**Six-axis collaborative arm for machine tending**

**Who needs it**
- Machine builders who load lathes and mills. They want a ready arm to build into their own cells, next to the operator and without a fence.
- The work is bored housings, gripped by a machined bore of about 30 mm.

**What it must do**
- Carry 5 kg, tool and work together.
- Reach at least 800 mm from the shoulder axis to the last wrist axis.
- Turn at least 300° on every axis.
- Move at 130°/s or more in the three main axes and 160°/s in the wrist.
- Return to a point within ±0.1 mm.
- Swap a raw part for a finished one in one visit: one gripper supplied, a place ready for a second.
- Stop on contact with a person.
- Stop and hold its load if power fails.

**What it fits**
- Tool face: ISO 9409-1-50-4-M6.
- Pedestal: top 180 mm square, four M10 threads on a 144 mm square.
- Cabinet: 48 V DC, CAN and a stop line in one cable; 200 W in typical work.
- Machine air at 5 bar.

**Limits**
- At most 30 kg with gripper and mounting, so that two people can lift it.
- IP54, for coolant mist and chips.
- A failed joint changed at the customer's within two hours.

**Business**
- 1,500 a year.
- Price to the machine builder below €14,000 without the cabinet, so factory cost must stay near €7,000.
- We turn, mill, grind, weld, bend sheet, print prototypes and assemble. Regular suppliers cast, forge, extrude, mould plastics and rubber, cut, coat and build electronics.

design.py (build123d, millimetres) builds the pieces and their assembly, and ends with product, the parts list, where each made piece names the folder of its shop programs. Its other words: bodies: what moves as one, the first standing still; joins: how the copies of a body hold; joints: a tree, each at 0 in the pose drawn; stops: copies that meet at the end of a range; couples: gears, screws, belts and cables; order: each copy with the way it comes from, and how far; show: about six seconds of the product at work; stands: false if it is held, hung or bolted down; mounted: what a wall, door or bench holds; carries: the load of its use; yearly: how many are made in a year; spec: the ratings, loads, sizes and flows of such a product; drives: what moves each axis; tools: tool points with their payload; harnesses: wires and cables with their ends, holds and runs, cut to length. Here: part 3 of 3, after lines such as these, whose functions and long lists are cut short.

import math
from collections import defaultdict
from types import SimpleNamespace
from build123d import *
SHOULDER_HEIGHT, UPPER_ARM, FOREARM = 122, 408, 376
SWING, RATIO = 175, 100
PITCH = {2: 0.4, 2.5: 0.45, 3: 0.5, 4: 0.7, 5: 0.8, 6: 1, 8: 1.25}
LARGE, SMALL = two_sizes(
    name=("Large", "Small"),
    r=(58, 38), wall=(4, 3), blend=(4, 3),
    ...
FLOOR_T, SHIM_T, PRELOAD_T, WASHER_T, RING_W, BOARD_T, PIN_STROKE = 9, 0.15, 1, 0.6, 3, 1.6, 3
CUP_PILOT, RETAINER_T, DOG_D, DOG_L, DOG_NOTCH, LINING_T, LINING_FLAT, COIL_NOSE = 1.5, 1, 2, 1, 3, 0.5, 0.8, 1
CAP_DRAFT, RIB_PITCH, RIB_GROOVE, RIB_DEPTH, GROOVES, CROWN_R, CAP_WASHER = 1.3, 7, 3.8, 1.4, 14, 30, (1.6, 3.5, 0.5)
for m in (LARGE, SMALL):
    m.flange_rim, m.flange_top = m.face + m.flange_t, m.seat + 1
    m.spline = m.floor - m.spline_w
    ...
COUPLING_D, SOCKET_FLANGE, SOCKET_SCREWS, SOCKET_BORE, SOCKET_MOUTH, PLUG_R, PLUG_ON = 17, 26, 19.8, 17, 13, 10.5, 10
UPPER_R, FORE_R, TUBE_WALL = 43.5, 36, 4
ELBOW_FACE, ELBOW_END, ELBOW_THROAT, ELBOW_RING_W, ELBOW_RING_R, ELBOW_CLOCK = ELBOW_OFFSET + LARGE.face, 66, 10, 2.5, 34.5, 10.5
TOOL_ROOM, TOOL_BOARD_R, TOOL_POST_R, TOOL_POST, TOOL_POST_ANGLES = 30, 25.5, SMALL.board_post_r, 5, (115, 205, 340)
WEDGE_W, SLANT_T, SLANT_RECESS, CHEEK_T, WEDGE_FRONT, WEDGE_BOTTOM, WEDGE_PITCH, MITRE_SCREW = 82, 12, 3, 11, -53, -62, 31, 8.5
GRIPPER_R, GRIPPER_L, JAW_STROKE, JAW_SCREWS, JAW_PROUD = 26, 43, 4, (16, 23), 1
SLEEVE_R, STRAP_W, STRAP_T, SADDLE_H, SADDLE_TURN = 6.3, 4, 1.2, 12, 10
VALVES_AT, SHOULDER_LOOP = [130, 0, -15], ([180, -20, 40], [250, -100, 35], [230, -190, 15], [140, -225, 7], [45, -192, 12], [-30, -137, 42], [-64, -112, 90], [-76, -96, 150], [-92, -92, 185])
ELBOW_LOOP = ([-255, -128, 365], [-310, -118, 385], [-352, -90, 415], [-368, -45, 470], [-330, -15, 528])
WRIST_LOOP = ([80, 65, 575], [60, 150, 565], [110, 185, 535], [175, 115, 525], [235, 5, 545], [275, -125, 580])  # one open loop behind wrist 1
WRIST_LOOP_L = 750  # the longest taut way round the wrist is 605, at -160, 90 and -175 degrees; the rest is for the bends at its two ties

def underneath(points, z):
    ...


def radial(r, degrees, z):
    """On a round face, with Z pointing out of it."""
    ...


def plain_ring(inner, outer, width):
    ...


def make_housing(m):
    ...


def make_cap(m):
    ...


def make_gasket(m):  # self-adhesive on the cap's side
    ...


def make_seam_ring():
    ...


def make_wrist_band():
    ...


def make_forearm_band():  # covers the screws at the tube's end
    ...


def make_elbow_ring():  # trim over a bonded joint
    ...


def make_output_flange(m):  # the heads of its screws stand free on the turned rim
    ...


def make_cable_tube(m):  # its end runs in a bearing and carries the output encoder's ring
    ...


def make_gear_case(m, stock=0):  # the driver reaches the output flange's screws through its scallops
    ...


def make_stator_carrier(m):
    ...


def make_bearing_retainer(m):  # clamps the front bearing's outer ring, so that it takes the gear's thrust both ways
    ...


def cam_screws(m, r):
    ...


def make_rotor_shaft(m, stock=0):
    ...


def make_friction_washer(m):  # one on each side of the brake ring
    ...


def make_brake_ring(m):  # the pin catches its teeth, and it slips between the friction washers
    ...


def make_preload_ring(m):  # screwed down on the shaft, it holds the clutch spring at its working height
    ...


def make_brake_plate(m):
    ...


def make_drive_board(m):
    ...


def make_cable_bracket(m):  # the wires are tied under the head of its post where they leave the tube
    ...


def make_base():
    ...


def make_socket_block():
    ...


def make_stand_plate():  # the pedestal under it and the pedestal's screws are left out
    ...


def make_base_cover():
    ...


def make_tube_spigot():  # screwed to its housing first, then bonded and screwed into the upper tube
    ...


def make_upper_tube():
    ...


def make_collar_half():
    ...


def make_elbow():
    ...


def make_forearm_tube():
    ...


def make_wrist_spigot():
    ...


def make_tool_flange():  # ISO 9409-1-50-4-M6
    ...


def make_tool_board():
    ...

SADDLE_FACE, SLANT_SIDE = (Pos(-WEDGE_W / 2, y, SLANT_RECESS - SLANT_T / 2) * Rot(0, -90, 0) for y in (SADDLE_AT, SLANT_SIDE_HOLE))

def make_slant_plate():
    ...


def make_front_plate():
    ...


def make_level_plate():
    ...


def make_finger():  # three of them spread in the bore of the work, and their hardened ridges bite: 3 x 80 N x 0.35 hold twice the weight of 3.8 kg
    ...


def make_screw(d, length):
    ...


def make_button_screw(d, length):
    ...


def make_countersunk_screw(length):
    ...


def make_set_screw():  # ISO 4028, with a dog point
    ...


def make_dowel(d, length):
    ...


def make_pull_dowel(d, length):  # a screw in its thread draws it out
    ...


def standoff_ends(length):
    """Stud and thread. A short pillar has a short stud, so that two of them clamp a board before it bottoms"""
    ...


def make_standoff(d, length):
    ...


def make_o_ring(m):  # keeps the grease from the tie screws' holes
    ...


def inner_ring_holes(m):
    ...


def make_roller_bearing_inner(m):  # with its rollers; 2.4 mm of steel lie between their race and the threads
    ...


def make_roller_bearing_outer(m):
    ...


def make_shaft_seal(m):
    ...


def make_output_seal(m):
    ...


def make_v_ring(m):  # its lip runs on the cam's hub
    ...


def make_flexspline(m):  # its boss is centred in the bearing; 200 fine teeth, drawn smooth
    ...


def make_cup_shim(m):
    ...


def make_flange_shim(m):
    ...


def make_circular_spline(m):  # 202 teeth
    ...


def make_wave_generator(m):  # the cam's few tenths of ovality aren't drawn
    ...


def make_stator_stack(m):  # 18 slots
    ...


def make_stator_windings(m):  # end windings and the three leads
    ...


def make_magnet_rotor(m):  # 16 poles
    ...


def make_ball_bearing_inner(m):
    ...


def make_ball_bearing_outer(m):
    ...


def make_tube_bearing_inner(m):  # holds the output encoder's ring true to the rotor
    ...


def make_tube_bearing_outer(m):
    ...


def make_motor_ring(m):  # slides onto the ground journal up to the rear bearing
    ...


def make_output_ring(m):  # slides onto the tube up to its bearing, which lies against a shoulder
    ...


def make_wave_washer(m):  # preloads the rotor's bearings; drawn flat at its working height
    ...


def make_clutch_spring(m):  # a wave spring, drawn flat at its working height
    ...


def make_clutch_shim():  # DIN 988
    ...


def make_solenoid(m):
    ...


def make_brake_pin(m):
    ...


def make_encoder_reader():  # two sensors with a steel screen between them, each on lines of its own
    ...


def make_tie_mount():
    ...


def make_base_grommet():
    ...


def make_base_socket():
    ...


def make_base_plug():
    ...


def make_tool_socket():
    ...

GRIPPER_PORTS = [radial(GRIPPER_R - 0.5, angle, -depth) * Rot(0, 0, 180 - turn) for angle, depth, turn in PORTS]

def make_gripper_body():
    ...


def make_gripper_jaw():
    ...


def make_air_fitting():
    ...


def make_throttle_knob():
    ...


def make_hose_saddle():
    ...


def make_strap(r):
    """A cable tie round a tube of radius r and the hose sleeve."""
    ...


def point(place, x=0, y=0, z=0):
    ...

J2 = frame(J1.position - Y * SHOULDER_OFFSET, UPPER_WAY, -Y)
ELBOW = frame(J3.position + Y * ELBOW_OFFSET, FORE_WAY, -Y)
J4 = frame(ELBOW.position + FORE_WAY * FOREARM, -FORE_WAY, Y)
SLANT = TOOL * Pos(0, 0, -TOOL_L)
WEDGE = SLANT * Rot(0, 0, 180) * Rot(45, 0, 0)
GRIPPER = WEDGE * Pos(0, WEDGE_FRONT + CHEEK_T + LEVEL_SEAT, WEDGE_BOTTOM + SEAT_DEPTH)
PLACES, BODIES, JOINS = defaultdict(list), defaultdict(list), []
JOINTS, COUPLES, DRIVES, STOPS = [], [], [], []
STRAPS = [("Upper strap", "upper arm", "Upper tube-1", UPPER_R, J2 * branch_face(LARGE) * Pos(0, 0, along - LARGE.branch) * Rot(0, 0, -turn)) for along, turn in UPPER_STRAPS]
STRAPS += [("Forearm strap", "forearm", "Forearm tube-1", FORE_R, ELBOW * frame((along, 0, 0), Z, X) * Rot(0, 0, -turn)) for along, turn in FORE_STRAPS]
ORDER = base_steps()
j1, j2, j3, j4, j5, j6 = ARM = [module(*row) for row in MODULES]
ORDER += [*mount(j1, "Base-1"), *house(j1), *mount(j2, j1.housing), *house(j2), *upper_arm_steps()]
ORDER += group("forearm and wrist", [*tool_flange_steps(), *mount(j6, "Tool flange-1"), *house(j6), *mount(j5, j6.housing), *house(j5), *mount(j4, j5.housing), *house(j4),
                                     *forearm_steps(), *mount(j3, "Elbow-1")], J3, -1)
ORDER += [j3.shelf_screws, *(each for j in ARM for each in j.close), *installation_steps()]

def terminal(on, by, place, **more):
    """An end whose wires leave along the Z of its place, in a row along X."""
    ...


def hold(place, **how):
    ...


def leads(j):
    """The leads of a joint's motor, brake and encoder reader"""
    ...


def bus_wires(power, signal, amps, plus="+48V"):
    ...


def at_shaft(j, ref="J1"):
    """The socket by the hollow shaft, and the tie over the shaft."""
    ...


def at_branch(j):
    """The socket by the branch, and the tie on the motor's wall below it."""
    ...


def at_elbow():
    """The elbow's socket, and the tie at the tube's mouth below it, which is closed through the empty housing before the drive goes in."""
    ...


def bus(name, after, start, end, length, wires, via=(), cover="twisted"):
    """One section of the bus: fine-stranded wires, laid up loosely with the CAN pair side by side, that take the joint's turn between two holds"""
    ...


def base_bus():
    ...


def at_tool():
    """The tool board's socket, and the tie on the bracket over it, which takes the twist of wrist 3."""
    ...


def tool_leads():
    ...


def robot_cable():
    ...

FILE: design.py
def air_hoses():
    saddle = SLANT * SADDLE_FACE * Rot(0, 0, SADDLE_TURN) * Pos(0, 0, SADDLE_H + SLEEVE_R) * Rot(0, 90, 0)
    holds = {f"strap {k}": hold(place * Pos(r + SLEEVE_R, 0, 0), by=f"{piece}-{PLACES[piece].index(place) + 1}")
             for k, (piece, _, _, r, place) in enumerate(STRAPS[1:], 1)}
    ports = {name: terminal(f"Air fitting-{k}", "fitting", GRIPPER * port * radial(17, 0, 7)) for k, (name, port) in enumerate(zip(("open", "close"), GRIPPER_PORTS), 1)}
    spare = {"by": "open", "body": "tool", "at": point(WEDGE, WEDGE_W / 2 + 20, -50, -16), "out": [0, 0.2, 1], "pitch": 4.2}  # plugged until the empty seat gets a gripper
    sleeve = ["valves", 870, *SHOULDER_LOOP, "strap 1", 169, "strap 2", 475, *ELBOW_LOOP, "strap 3", 240, point(ELBOW, FOREARM / 2, 10, -FORE_R - 10), "strap 4", WRIST_LOOP_L, *WRIST_LOOP, "saddle"]
    return {"name": "air", "ends": {"valves": {"by": "open", "at": VALVES_AT, "out": [1, -0.3, 0]}, "spare": spare, **ports}, "holds": {**holds, "saddle": hold(saddle, tie="Hose saddle-1")},
            "runs": [{"via": sleeve, "cover": "sleeve"}, ["saddle", 125, "open"], ["saddle", 155, "close"], ["saddle", 49, "spare"]],
            "cables": [{"kind": "PU hose 4x2.5, clear", "d": 4, "from": "valves", "to": name} for name in [*ports, *["spare"] * 4]]}

HARNESSES = [
    *(each for j in ARM for each in leads(j)), base_bus(),
    bus("shoulder", j2.housed, at_branch(j1), at_shaft(j2), 184, bus_wires("AWG18 silicone", "AWG22", 16)),
    bus("upper arm", j3.housed, at_branch(j2), at_elbow(), 315, bus_wires("AWG18 silicone", "AWG22", 15), [point(J2, 100, 10, 10)], "braid"),  # crosses no joint
    bus("forearm", j3.band, at_shaft(j3, "J6"), at_branch(j4), 525, bus_wires("AWG22 flex", "AWG26", 5.4, "WRIST>+48V"), [point(ELBOW, ELBOW_END), point(J4, 70)]),
    bus("wrist 1", j4.housed, at_shaft(j4), at_branch(j5), 136, bus_wires("AWG22 flex", "AWG26", 3.8)),
    bus("wrist 2", j5.housed, at_shaft(j5), at_branch(j6), 136, bus_wires("AWG22 flex", "AWG26", 2.2)),
    bus("tool", j6.housed, at_shaft(j6), at_tool(), 113, bus_wires("AWG22 flex", "AWG26", 0.5)),
    tool_leads(), robot_cable(), air_hoses(),
]

# ---------------------------------------------------------------- parts list
def made(name, material, finish, **more):
    return {name: {"folder": name.lower().replace(" ", "_"), "material": material, "finish": finish, **more}}


def bought(name, unit, material, finish, grams, **more):
    return {name: {"bought": unit, "material": material, "finish": finish, "grams": grams, **more}}


def threads(places, d, depth, male=False, pitch=None):
    return [{"male": male, "d": d, "pitch": pitch or PITCH[d], "from": point(place), "to": point(place, z=-depth)} for place in places]


def standoff(d, length):
    stud, thread = standoff_ends(length)
    return bought(f"Standoff M{d}x{length}", f"brass spacer pillar M{d}, {length} long, with a {stud} mm stud", "brass", "brass", round(0.06 * d * length + 0.3, 1),
                  threads=threads([Pos()], d, stud, male=True) + threads([Pos(0, 0, length)], d, thread))


ORANGE, BLACK, CASTING, BAR = "#f28a12 paint", "#1b1b1d paint", "aluminium A356", "aluminium 6061-T6"  # the castings are heat treated to T6 before they are machined


def module_pieces(m):
    n, k = m.name, int(m is SMALL)
    motor = ("frameless torque motor 85 x 18, bore 51, 1.9 N m, peak 3.8, 48 V, 9.4 A, 2500 rpm", "frameless torque motor 50 x 8, bore 26, 0.25 N m, peak 0.6, 48 V, 1.6 A, 3000 rpm")[k]
    gear = f"strain wave reducer, hollow cup component set {m.gear}, high torque, {RATIO} to 1, {m.rated} N m average, {m.peak} N m peak, {(369, 70)[k]} N m momentary, cam bored H6 to order, with two flats"
    rollers = f"sealed crossed roller bearing for gear size {m.gear}, with holes to order, {2 * m.tube_r:g} x {2 * m.bearing_r:g} x {m.cup - m.seat:g}, {m.roller_d} mm rollers on a {2 * m.race_r:g} mm circle, tilt {m.tilt} N m"
    solenoid = f"tubular pull solenoid {m.coil_d} x {m.coil_l} with spring-applied brake pin, 48 V, 2 W, stroke {PIN_STROKE}"
    clutch = f"wave spring washer {2 * m.brake_bore:g} x {2 * m.brake_r - 1:g} x {m.spring_strip}, {m.spring_turns}-ply, {m.spring_waves} waves, {m.spring_free} free, {m.spring_force} N at {m.spring_t}"
    steady = f"shielded thin-section ball bearing {2 * m.steady_bore:g} x {2 * m.steady_r:g} x {m.steady_w}"
    return {
        **made(f"{n} housing", CASTING, ORANGE), **made(f"{n} cap", "PC-ABS", "#1f1f21 plastic"), **made(f"{n} gasket", "foam", "black rubber"),
        **made(f"{n} output flange", "steel C45", "blackened steel"), **made(f"{n} cable tube", BAR, "aluminium"), **made(f"{n} gear case", "steel C45", "blackened steel"),
        **made(f"{n} stator carrier", BAR, "aluminium"), **made(f"{n} rotor shaft", "steel C45", "blackened steel"), **made(f"{n} brake plate", BAR, "aluminium"),
        **made(f"{n} brake ring", "spring steel", "blackened steel"), **made(f"{n} preload ring", "spring steel", "blackened steel"),
        **made(f"{n} friction washer", "phosphor bronze", "bronze"), **made(f"{n} bearing retainer", ("steel C45", "spring steel")[k], "blackened steel"),
        **made(f"{n} drive board", "FR4", "green"), **made(f"{n} cable bracket", "PA6-GF30", "black plastic"),
        **bought(f"{n} stator", motor, "laminated silicon steel", "steel", (227, 40)[k]),
        **bought(f"{n} windings", motor, "copper, potted", "copper", (155, 45)[k]),
        **bought(f"{n} magnet rotor", motor, "steel ring with neodymium magnets", "nickel", (142, 33)[k]),
        **bought(f"{n} circular spline", gear, "ductile iron", "grey steel", (190, 38)[k]),
        **bought(f"{n} flexspline", gear, "alloy steel", "bright steel", (80, 25)[k]),
        **bought(f"{n} wave generator", gear, "bearing steel", "bright steel", (195, 38)[k], threads=threads(cam_screws(m, m.cam_hub_r), 3, m.cam_hub_r - m.cam_bore)),
        **bought(f"{n} roller bearing inner", rollers, "bearing steel", "bright steel", (405, 69)[k], threads=threads(*inner_ring_holes(m))),
        **bought(f"{n} roller bearing outer", rollers, "bearing steel", "grey steel", (335, 95)[k]),
        **bought(f"{n} cup shim", f"diamond-coated friction shim {2 * m.cup_boss_r - 0.5:g} x {SHIM_T}, friction 0.5", "steel", "nickel", (0.9, 0.3)[k]),
        **bought(f"{n} flange shim", f"diamond-coated friction shim {2 * m.race_r - 1:g} x {SHIM_T}, friction 0.5", "steel", "nickel", (2.9, 0.7)[k]),
        **bought(f"{n} output seal", rollers, "rubber NBR", "black rubber", (2, 1)[k]),
        f"{n} ball bearing inner": {"bought": f"BEARING {m.ball_bearing}"}, f"{n} ball bearing outer": {"bought": f"BEARING {m.ball_bearing}"},
        **bought(f"{n} tube bearing inner", steady, "bearing steel", "bright steel", (1.6, 0.6)[k]), **bought(f"{n} tube bearing outer", steady, "bearing steel", "bright steel", (2.8, 1)[k]),
        f"{n} O ring": {"bought": f"ORING {m.o_ring}x{m.cord}", "material": "rubber NBR", "finish": "black rubber"},
        **bought(f"{n} shaft seal", f"single-lip shaft seal G {2 * m.cam_neck_r:g} x {2 * m.seal_r:g} x {m.seal_w}, NBR", "rubber NBR", "black rubber", (3, 1.5)[k]),
        **bought(f"{n} V ring", f"V-ring seal for a {2 * m.tube_r:g} mm shaft, NBR", "rubber NBR", "black rubber", (0.6, 0.4)[k]),
        **bought(f"{n} wave washer", f"wave spring washer for a {2 * m.ball_r:g} mm bearing, 1.5 free, {(60, 35)[k]} N at {WASHER_T}", "spring steel", "blackened steel", (0.6, 0.3)[k]),
        **bought(f"{n} clutch spring", clutch, "spring steel", "blackened steel", (6.4, 0.5)[k]),
        **bought(f"{n} brake solenoid", solenoid, "steel, copper", "zinc steel", (30, 14)[k], threads=threads([Pos()], m.coil_thread, m.plate_t, male=True, pitch=1)),
        **bought(f"{n} brake pin", solenoid, "hardened steel", "bright steel", (3, 2)[k]),
        **bought(f"{n} motor encoder ring", f"magnetic encoder ring {2 * m.ring_r}, on a steel hub of bore {2 * m.journal_r:g}, 16384 steps", "steel, ferrite", "dark grey", (20, 8)[k]),
        **bought(f"{n} output encoder ring", f"magnetic encoder ring {2 * m.ring_r}, on a steel hub of bore {2 * m.steady_bore:g}, single-track absolute code, 18 bit", "steel, ferrite", "dark grey", (17, 8)[k]),
        **bought(f"Pull dowel {m.dowel}x{m.dowel_length}", f"hardened dowel pin {m.dowel} h8 x {m.dowel_length} with an M2 pulling thread", "hardened steel", "blackened steel", (1.5, 0.6)[k]),
        **standoff(m.post_screw, m.board_post), **standoff(m.post_screw, m.post),
    }


STANDARDS = {"Screw": ("ISO4762", "blackened steel"), "Button screw": ("ISO7380", "stainless steel"), "Countersunk screw": ("ISO10642", "blackened steel"), "Washer": ("ISO7089", "stainless steel"), "Dowel": ("ISO2338", "blackened steel")}
GRIPPER_UNIT, FITTING_UNIT = "pneumatic three-jaw gripper, cylinder bore 32, 4 mm a jaw, 80 N at 5 bar", "push-in elbow fitting with throttle, M5, for 4 mm hose"
PIECES = {
    **module_pieces(LARGE), **module_pieces(SMALL),
    **made("Stand plate", BAR, "aluminium"), **made("Base", BAR, BLACK), **made("Socket block", BAR, BLACK), **made("Base cover", "aluminium 5052-H32", "aluminium"),
    **made("Seam ring", "rubber NBR", "black rubber"), **made("Wrist band", "rubber NBR", "black rubber"), **made("Forearm band", "rubber NBR", "black rubber"), **made("Elbow ring", "rubber NBR", "black rubber"),
    **made("Upper tube", BAR, ORANGE), **made("Tube spigot", BAR, "aluminium"), **made("Collar half", "PC-ABS", "#1f1f21 plastic"),
    **made("Elbow", CASTING, ORANGE), **made("Forearm tube", BAR, ORANGE), **made("Wrist spigot", BAR, ORANGE),
    **made("Tool flange", BAR, "black anodised"), **made("Tool board", "FR4", "green"),
    **made("Slant plate", BAR, "aluminium"), **made("Front plate", BAR, "aluminium"), **made("Level plate", BAR, "aluminium"), **made("Finger", "steel C45", "blackened steel"),
    **bought("Encoder reader", "twin magnetic encoder reader, two separate SSI channels, 3.3 V, 0.1 A", "zinc die casting", "zinc", 4),
    **bought("Clutch shim", f"shim ring {2 * LARGE.brake_bore} x {2 * LARGE.brake_bore + 10} x {LARGE.spring_shim}, steel, DIN 988", "steel", "bright steel", 1.7),
    **bought("Set screw M3x4", "set screw with dog point, ISO 4028, M3 x 4", "hardened steel", "blackened steel", 0.15, threads=threads([Pos()], 3, 4 - DOG_L, male=True)),
    **bought("Base socket", "M17 power connector, flange socket with solder cups, 8 pins (7 + PE), 14 A a pin", "zinc die casting", "nickel", 25, threads=threads([Pos(0, 0, SOCKET_MOUTH)], COUPLING_D, PLUG_ON + 0.5, male=True, pitch=1)),
    **bought("Base plug", "M17 power connector, cable plug with clamp, 8 pins (7 + PE), 14 A a pin", "zinc die casting", "nickel", 60, threads=threads([Pos(0, 0, SOCKET_MOUTH)], COUPLING_D, PLUG_ON, pitch=1)),
    **bought("Tool socket", "M8 panel connector, 8 pins, 1.5 A, with leads", "brass", "nickel", 6, threads=threads([Pos()], 8, 9, male=True, pitch=1)),
    **bought("Gripper body", GRIPPER_UNIT, "aluminium", "aluminium", 195, threads=threads(GRIPPER_PORTS, 5, 5)),
    **bought("Gripper jaw", GRIPPER_UNIT, "hardened steel", "grey steel", 15, threads=threads(underneath([(x, 0) for x in JAW_SCREWS], -GRIPPER_L - JAW_PROUD), 3, 6)),
    **bought("Air fitting", FITTING_UNIT, "brass", "black plastic", 5, threads=threads([Pos()], 5, 4, male=True)),
    **bought("Throttle knob", FITTING_UNIT, "brass", "nickel", 2),
    **bought("Tie mount", "screw-on cable tie mount 13 x 8, M3 countersunk", "PA6", "white plastic", 0.3),
    **bought("Base grommet", "slit cable sealing insert 18 x 5 for a 7 mm bundle", "rubber NBR", "black rubber", 1.4),
    **bought("Hose saddle", "screw-on cable tie saddle 16 x 11, M4", "PA6", "white plastic", 2),
    **bought("Upper strap", "cable tie 4 x 370", "PA6", "black plastic", 2, flexible=True),
    **bought("Forearm strap", "cable tie 4 x 300", "PA6", "black plastic", 1.5, flexible=True),
    **standoff(2.5, TOOL_POST),
}
for name in PLACES:
    kind, _, size = name.rpartition(" ")
    if kind in STANDARDS:
        PIECES[name] = {"bought": f"{STANDARDS[kind][0]} {size}", "finish": STANDARDS[kind][1]}


def copies(piece, shape):
    return [place * shape for place in PLACES[piece]]


if __name__ == "__main__":
    assembly = Compound(children=[
        *copies("Large housing", make_housing(LARGE)),  # Large housing
        *copies("Large cap", make_cap(LARGE)),  # Large cap
        *copies("Large gasket", make_gasket(LARGE)),  # Large gasket
        *copies("Large output flange", make_output_flange(LARGE)),  # Large output flange
        *copies("Large cable tube", make_cable_tube(LARGE)),  # Large cable tube
        *copies("Large gear case", make_gear_case(LARGE)),  # Large gear case
        *copies("Large stator carrier", make_stator_carrier(LARGE)),  # Large stator carrier
        *copies("Large rotor shaft", make_rotor_shaft(LARGE)),  # Large rotor shaft
        *copies("Large brake plate", make_brake_plate(LARGE)),  # Large brake plate
        *copies("Large brake ring", make_brake_ring(LARGE)),  # Large brake ring
        *copies("Large preload ring", make_preload_ring(LARGE)),  # Large preload ring
        *copies("Large friction washer", make_friction_washer(LARGE)),  # Large friction washer
        *copies("Large bearing retainer", make_bearing_retainer(LARGE)),  # Large bearing retainer
        *copies("Large drive board", make_drive_board(LARGE)),  # Large drive board
        *copies("Large cable bracket", make_cable_bracket(LARGE)),  # Large cable bracket
        *copies("Large stator", make_stator_stack(LARGE)),  # Large stator
        *copies("Large windings", make_stator_windings(LARGE)),  # Large windings
        *copies("Large magnet rotor", make_magnet_rotor(LARGE)),  # Large magnet rotor
        *copies("Large circular spline", make_circular_spline(LARGE)),  # Large circular spline
        *copies("Large flexspline", make_flexspline(LARGE)),  # Large flexspline
        *copies("Large wave generator", make_wave_generator(LARGE)),  # Large wave generator
        *copies("Large roller bearing inner", make_roller_bearing_inner(LARGE)),  # Large roller bearing inner
        *copies("Large roller bearing outer", make_roller_bearing_outer(LARGE)),  # Large roller bearing outer
        *copies("Large cup shim", make_cup_shim(LARGE)),  # Large cup shim
        *copies("Large flange shim", make_flange_shim(LARGE)),  # Large flange shim
        *copies("Large output seal", make_output_seal(LARGE)),  # Large output seal
        *copies("Large ball bearing inner", make_ball_bearing_inner(LARGE)),  # Large ball bearing inner
        *copies("Large ball bearing outer", make_ball_bearing_outer(LARGE)),  # Large ball bearing outer
        *copies("Large tube bearing inner", make_tube_bearing_inner(LARGE)),  # Large tube bearing inner
        *copies("Large tube bearing outer", make_tube_bearing_outer(LARGE)),  # Large tube bearing outer
        *copies("Large O ring", make_o_ring(LARGE)),  # Large O ring
        *copies("Large shaft seal", make_shaft_seal(LARGE)),  # Large shaft seal
        *copies("Large V ring", make_v_ring(LARGE)),  # Large V ring
        *copies("Large wave washer", make_wave_washer(LARGE)),  # Large wave washer
        *copies("Large clutch spring", make_clutch_spring(LARGE)),  # Large clutch spring
        *copies("Clutch shim", make_clutch_shim()),  # Clutch shim
        *copies("Large brake solenoid", make_solenoid(LARGE)),  # Large brake solenoid
        *copies("Large brake pin", make_brake_pin(LARGE)),  # Large brake pin
        *copies("Large motor encoder ring", make_motor_ring(LARGE)),  # Large motor encoder ring
        *copies("Large output encoder ring", make_output_ring(LARGE)),  # Large output encoder ring
        *copies("Pull dowel 4x16", make_pull_dowel(4, 16)),  # Pull dowel 4x16
        *copies("Standoff M3x12", make_standoff(3, 12)),  # Standoff M3x12
        *copies("Standoff M3x40", make_standoff(3, 40)),  # Standoff M3x40
        *copies("Small housing", make_housing(SMALL)),  # Small housing
        *copies("Small cap", make_cap(SMALL)),  # Small cap
        *copies("Small gasket", make_gasket(SMALL)),  # Small gasket
        *copies("Small output flange", make_output_flange(SMALL)),  # Small output flange
        *copies("Small cable tube", make_cable_tube(SMALL)),  # Small cable tube
        *copies("Small gear case", make_gear_case(SMALL)),  # Small gear case
        *copies("Small stator carrier", make_stator_carrier(SMALL)),  # Small stator carrier
        *copies("Small rotor shaft", make_rotor_shaft(SMALL)),  # Small rotor shaft
        *copies("Small brake plate", make_brake_plate(SMALL)),  # Small brake plate
        *copies("Small brake ring", make_brake_ring(SMALL)),  # Small brake ring
        *copies("Small preload ring", make_preload_ring(SMALL)),  # Small preload ring
        *copies("Small friction washer", make_friction_washer(SMALL)),  # Small friction washer
        *copies("Small bearing retainer", make_bearing_retainer(SMALL)),  # Small bearing retainer
        *copies("Small drive board", make_drive_board(SMALL)),  # Small drive board
        *copies("Small cable bracket", make_cable_bracket(SMALL)),  # Small cable bracket
        *copies("Small stator", make_stator_stack(SMALL)),  # Small stator
        *copies("Small windings", make_stator_windings(SMALL)),  # Small windings
        *copies("Small magnet rotor", make_magnet_rotor(SMALL)),  # Small magnet rotor
        *copies("Small circular spline", make_circular_spline(SMALL)),  # Small circular spline
        *copies("Small flexspline", make_flexspline(SMALL)),  # Small flexspline
        *copies("Small wave generator", make_wave_generator(SMALL)),  # Small wave generator
        *copies("Small roller bearing inner", make_roller_bearing_inner(SMALL)),  # Small roller bearing inner
        *copies("Small roller bearing outer", make_roller_bearing_outer(SMALL)),  # Small roller bearing outer
        *copies("Small cup shim", make_cup_shim(SMALL)),  # Small cup shim
        *copies("Small flange shim", make_flange_shim(SMALL)),  # Small flange shim
        *copies("Small output seal", make_output_seal(SMALL)),  # Small output seal
        *copies("Small ball bearing inner", make_ball_bearing_inner(SMALL)),  # Small ball bearing inner
        *copies("Small ball bearing outer", make_ball_bearing_outer(SMALL)),  # Small ball bearing outer
        *copies("Small tube bearing inner", make_tube_bearing_inner(SMALL)),  # Small tube bearing inner
        *copies("Small tube bearing outer", make_tube_bearing_outer(SMALL)),  # Small tube bearing outer
        *copies("Small O ring", make_o_ring(SMALL)),  # Small O ring
        *copies("Small shaft seal", make_shaft_seal(SMALL)),  # Small shaft seal
        *copies("Small V ring", make_v_ring(SMALL)),  # Small V ring
        *copies("Small wave washer", make_wave_washer(SMALL)),  # Small wave washer
        *copies("Small clutch spring", make_clutch_spring(SMALL)),  # Small clutch spring
        *copies("Small brake solenoid", make_solenoid(SMALL)),  # Small brake solenoid
        *copies("Small brake pin", make_brake_pin(SMALL)),  # Small brake pin
        *copies("Small motor encoder ring", make_motor_ring(SMALL)),  # Small motor encoder ring
        *copies("Small output encoder ring", make_output_ring(SMALL)),  # Small output encoder ring
        *copies("Pull dowel 3x12", make_pull_dowel(3, 12)),  # Pull dowel 3x12
        *copies("Standoff M2.5x10", make_standoff(2.5, 10)),  # Standoff M2.5x10
        *copies("Standoff M2.5x30", make_standoff(2.5, 30)),  # Standoff M2.5x30
        *copies("Stand plate", make_stand_plate()),  # Stand plate
        *copies("Base", make_base()),  # Base
        *copies("Socket block", make_socket_block()),  # Socket block
        *copies("Base cover", make_base_cover()),  # Base cover
        *copies("Seam ring", make_seam_ring()),  # Seam ring
        *copies("Wrist band", make_wrist_band()),  # Wrist band
        *copies("Forearm band", make_forearm_band()),  # Forearm band
        *copies("Elbow ring", make_elbow_ring()),  # Elbow ring
        *copies("Upper tube", make_upper_tube()),  # Upper tube
        *copies("Tube spigot", make_tube_spigot()),  # Tube spigot
        *copies("Collar half", make_collar_half()),  # Collar half
        *copies("Elbow", make_elbow()),  # Elbow
        *copies("Forearm tube", make_forearm_tube()),  # Forearm tube
        *copies("Wrist spigot", make_wrist_spigot()),  # Wrist spigot
        *copies("Tool flange", make_tool_flange()),  # Tool flange
        *copies("Tool board", make_tool_board()),  # Tool board
        *copies("Slant plate", make_slant_plate()),  # Slant plate
        *copies("Front plate", make_front_plate()),  # Front plate
        *copies("Level plate", make_level_plate()),  # Level plate
        *copies("Finger", make_finger()),  # Finger
        *copies("Encoder reader", make_encoder_reader()),  # Encoder reader
        *copies("Base socket", make_base_socket()),  # Base socket
        *copies("Base plug", make_base_plug()),  # Base plug
        *copies("Tool socket", make_tool_socket()),  # Tool socket
        *copies("Gripper body", make_gripper_body()),  # Gripper body
        *copies("Gripper jaw", make_gripper_jaw()),  # Gripper jaw
        *copies("Air fitting", make_air_fitting()),  # Air fitting
        *copies("Throttle knob", make_throttle_knob()),  # Throttle knob
        *copies("Tie mount", make_tie_mount()),  # Tie mount
        *copies("Base grommet", make_base_grommet()),  # Base grommet
        *copies("Hose saddle", make_hose_saddle()),  # Hose saddle
        *copies("Upper strap", make_strap(UPPER_R)),  # Upper strap
        *copies("Forearm strap", make_strap(FORE_R)),  # Forearm strap
        *copies("Standoff M2.5x5", make_standoff(2.5, 5)),  # Standoff M2.5x5
        *copies("Screw M3x35", make_screw(3, 35)),  # Screw M3x35
        *copies("Screw M4x8", make_screw(4, 8)),  # Screw M4x8
        *copies("Screw M2.5x5", make_screw(2.5, 5)),  # Screw M2.5x5
        *copies("Countersunk screw M3x6", make_countersunk_screw(6)),  # Countersunk screw M3x6
        *copies("Set screw M3x4", make_set_screw()),  # Set screw M3x4
        *copies("Screw M4x50", make_screw(4, 50)),  # Screw M4x50
        *copies("Screw M5x16", make_screw(5, 16)),  # Screw M5x16
        *copies("Screw M2x10", make_screw(2, 10)),  # Screw M2x10
        *copies("Screw M3x8", make_screw(3, 8)),  # Screw M3x8
        *copies("Screw M4x16", make_screw(4, 16)),  # Screw M4x16
        *copies("Button screw M3x8", make_button_screw(3, 8)),  # Button screw M3x8
        *copies("Washer M3", plain_ring(*CAP_WASHER)),  # Washer M3
        *copies("Button screw M2.5x5", make_button_screw(2.5, 5)),  # Button screw M2.5x5
        *copies("Screw M3x40", make_screw(3, 40)),  # Screw M3x40
        *copies("Countersunk screw M3x8", make_countersunk_screw(8)),  # Countersunk screw M3x8
        *copies("Dowel 3x10", make_dowel(3, 10)),  # Dowel 3x10
        *copies("Screw M3x10", make_screw(3, 10)),  # Screw M3x10
        *copies("Screw M2.5x8", make_screw(2.5, 8)),  # Screw M2.5x8
        *copies("Screw M3x12", make_screw(3, 12)),  # Screw M3x12
        *copies("Button screw M2.5x8", make_button_screw(2.5, 8)),  # Button screw M2.5x8
        *copies("Screw M4x12", make_screw(4, 12)),  # Screw M4x12
        *copies("Countersunk screw M3x10", make_countersunk_screw(10)),  # Countersunk screw M3x10
        *copies("Dowel 6x12", make_dowel(6, 12)),  # Dowel 6x12
        *copies("Screw M8x30", make_screw(8, 30)),  # Screw M8x30
        *copies("Screw M6x16", make_screw(6, 16)),  # Screw M6x16
        *copies("Screw M4x40", make_screw(4, 40)),  # Screw M4x40
    ])

JAWS_OUT, JAWS_IN = ({f"jaw {k}": travel for k in (1, 2, 3)} for travel in (JAW_STROKE, 0))
product = {
    "name": "Six-axis collaborative robot arm, 5 kg",
    "yearly": 1500,
    "pieces": PIECES,
    "bodies": BODIES,
    "joins": JOINS,
    "joints": JOINTS,
    "stops": STOPS,
    "couples": COUPLES,
    "drives": DRIVES,
    "tools": [{"on": "Tool flange-1", "at": point(SLANT), "payload_kg": 5}],  # tool and work together, their centre of mass within 225 mm of wrist 1's axis; with this gripper held out level that leaves 2.7 kg of work
    "harnesses": HARNESSES,
    "order": ORDER,
    "show": [
        {"move": {"shoulder": -45, "elbow": 5, "wrist 1": -40}, "seconds": 1.2},
        {"move": JAWS_OUT, "seconds": 0.3},
        {"move": {"shoulder": -15, "elbow": 10, "wrist 1": -5}, "seconds": 0.8},
        {"move": {"base": 110, "shoulder": -50, "elbow": 45, "wrist 1": -5, "wrist 2": -60, "wrist 3": 90}, "seconds": 1.8},
        {"move": JAWS_IN, "seconds": 0.3},
        {"move": {"base": 0, "shoulder": 0, "elbow": 0, "wrist 1": 0, "wrist 2": 0, "wrist 3": 0}, "seconds": 1.8},
    ],
    "stands": False,
    "mounted": ["Stand plate-1"],
    "carries": [{"on": ["Tool flange-1"], "newtons": 49}],
    "spec": {"grams": 26900, "volts": 48, "watts": 200, "ip": 54, "mates": [["Tool flange-1", "PCD 50"]]},  # and as estimates 1.2 kg of bracket and gripper and the 1.7 kg stand plate
}
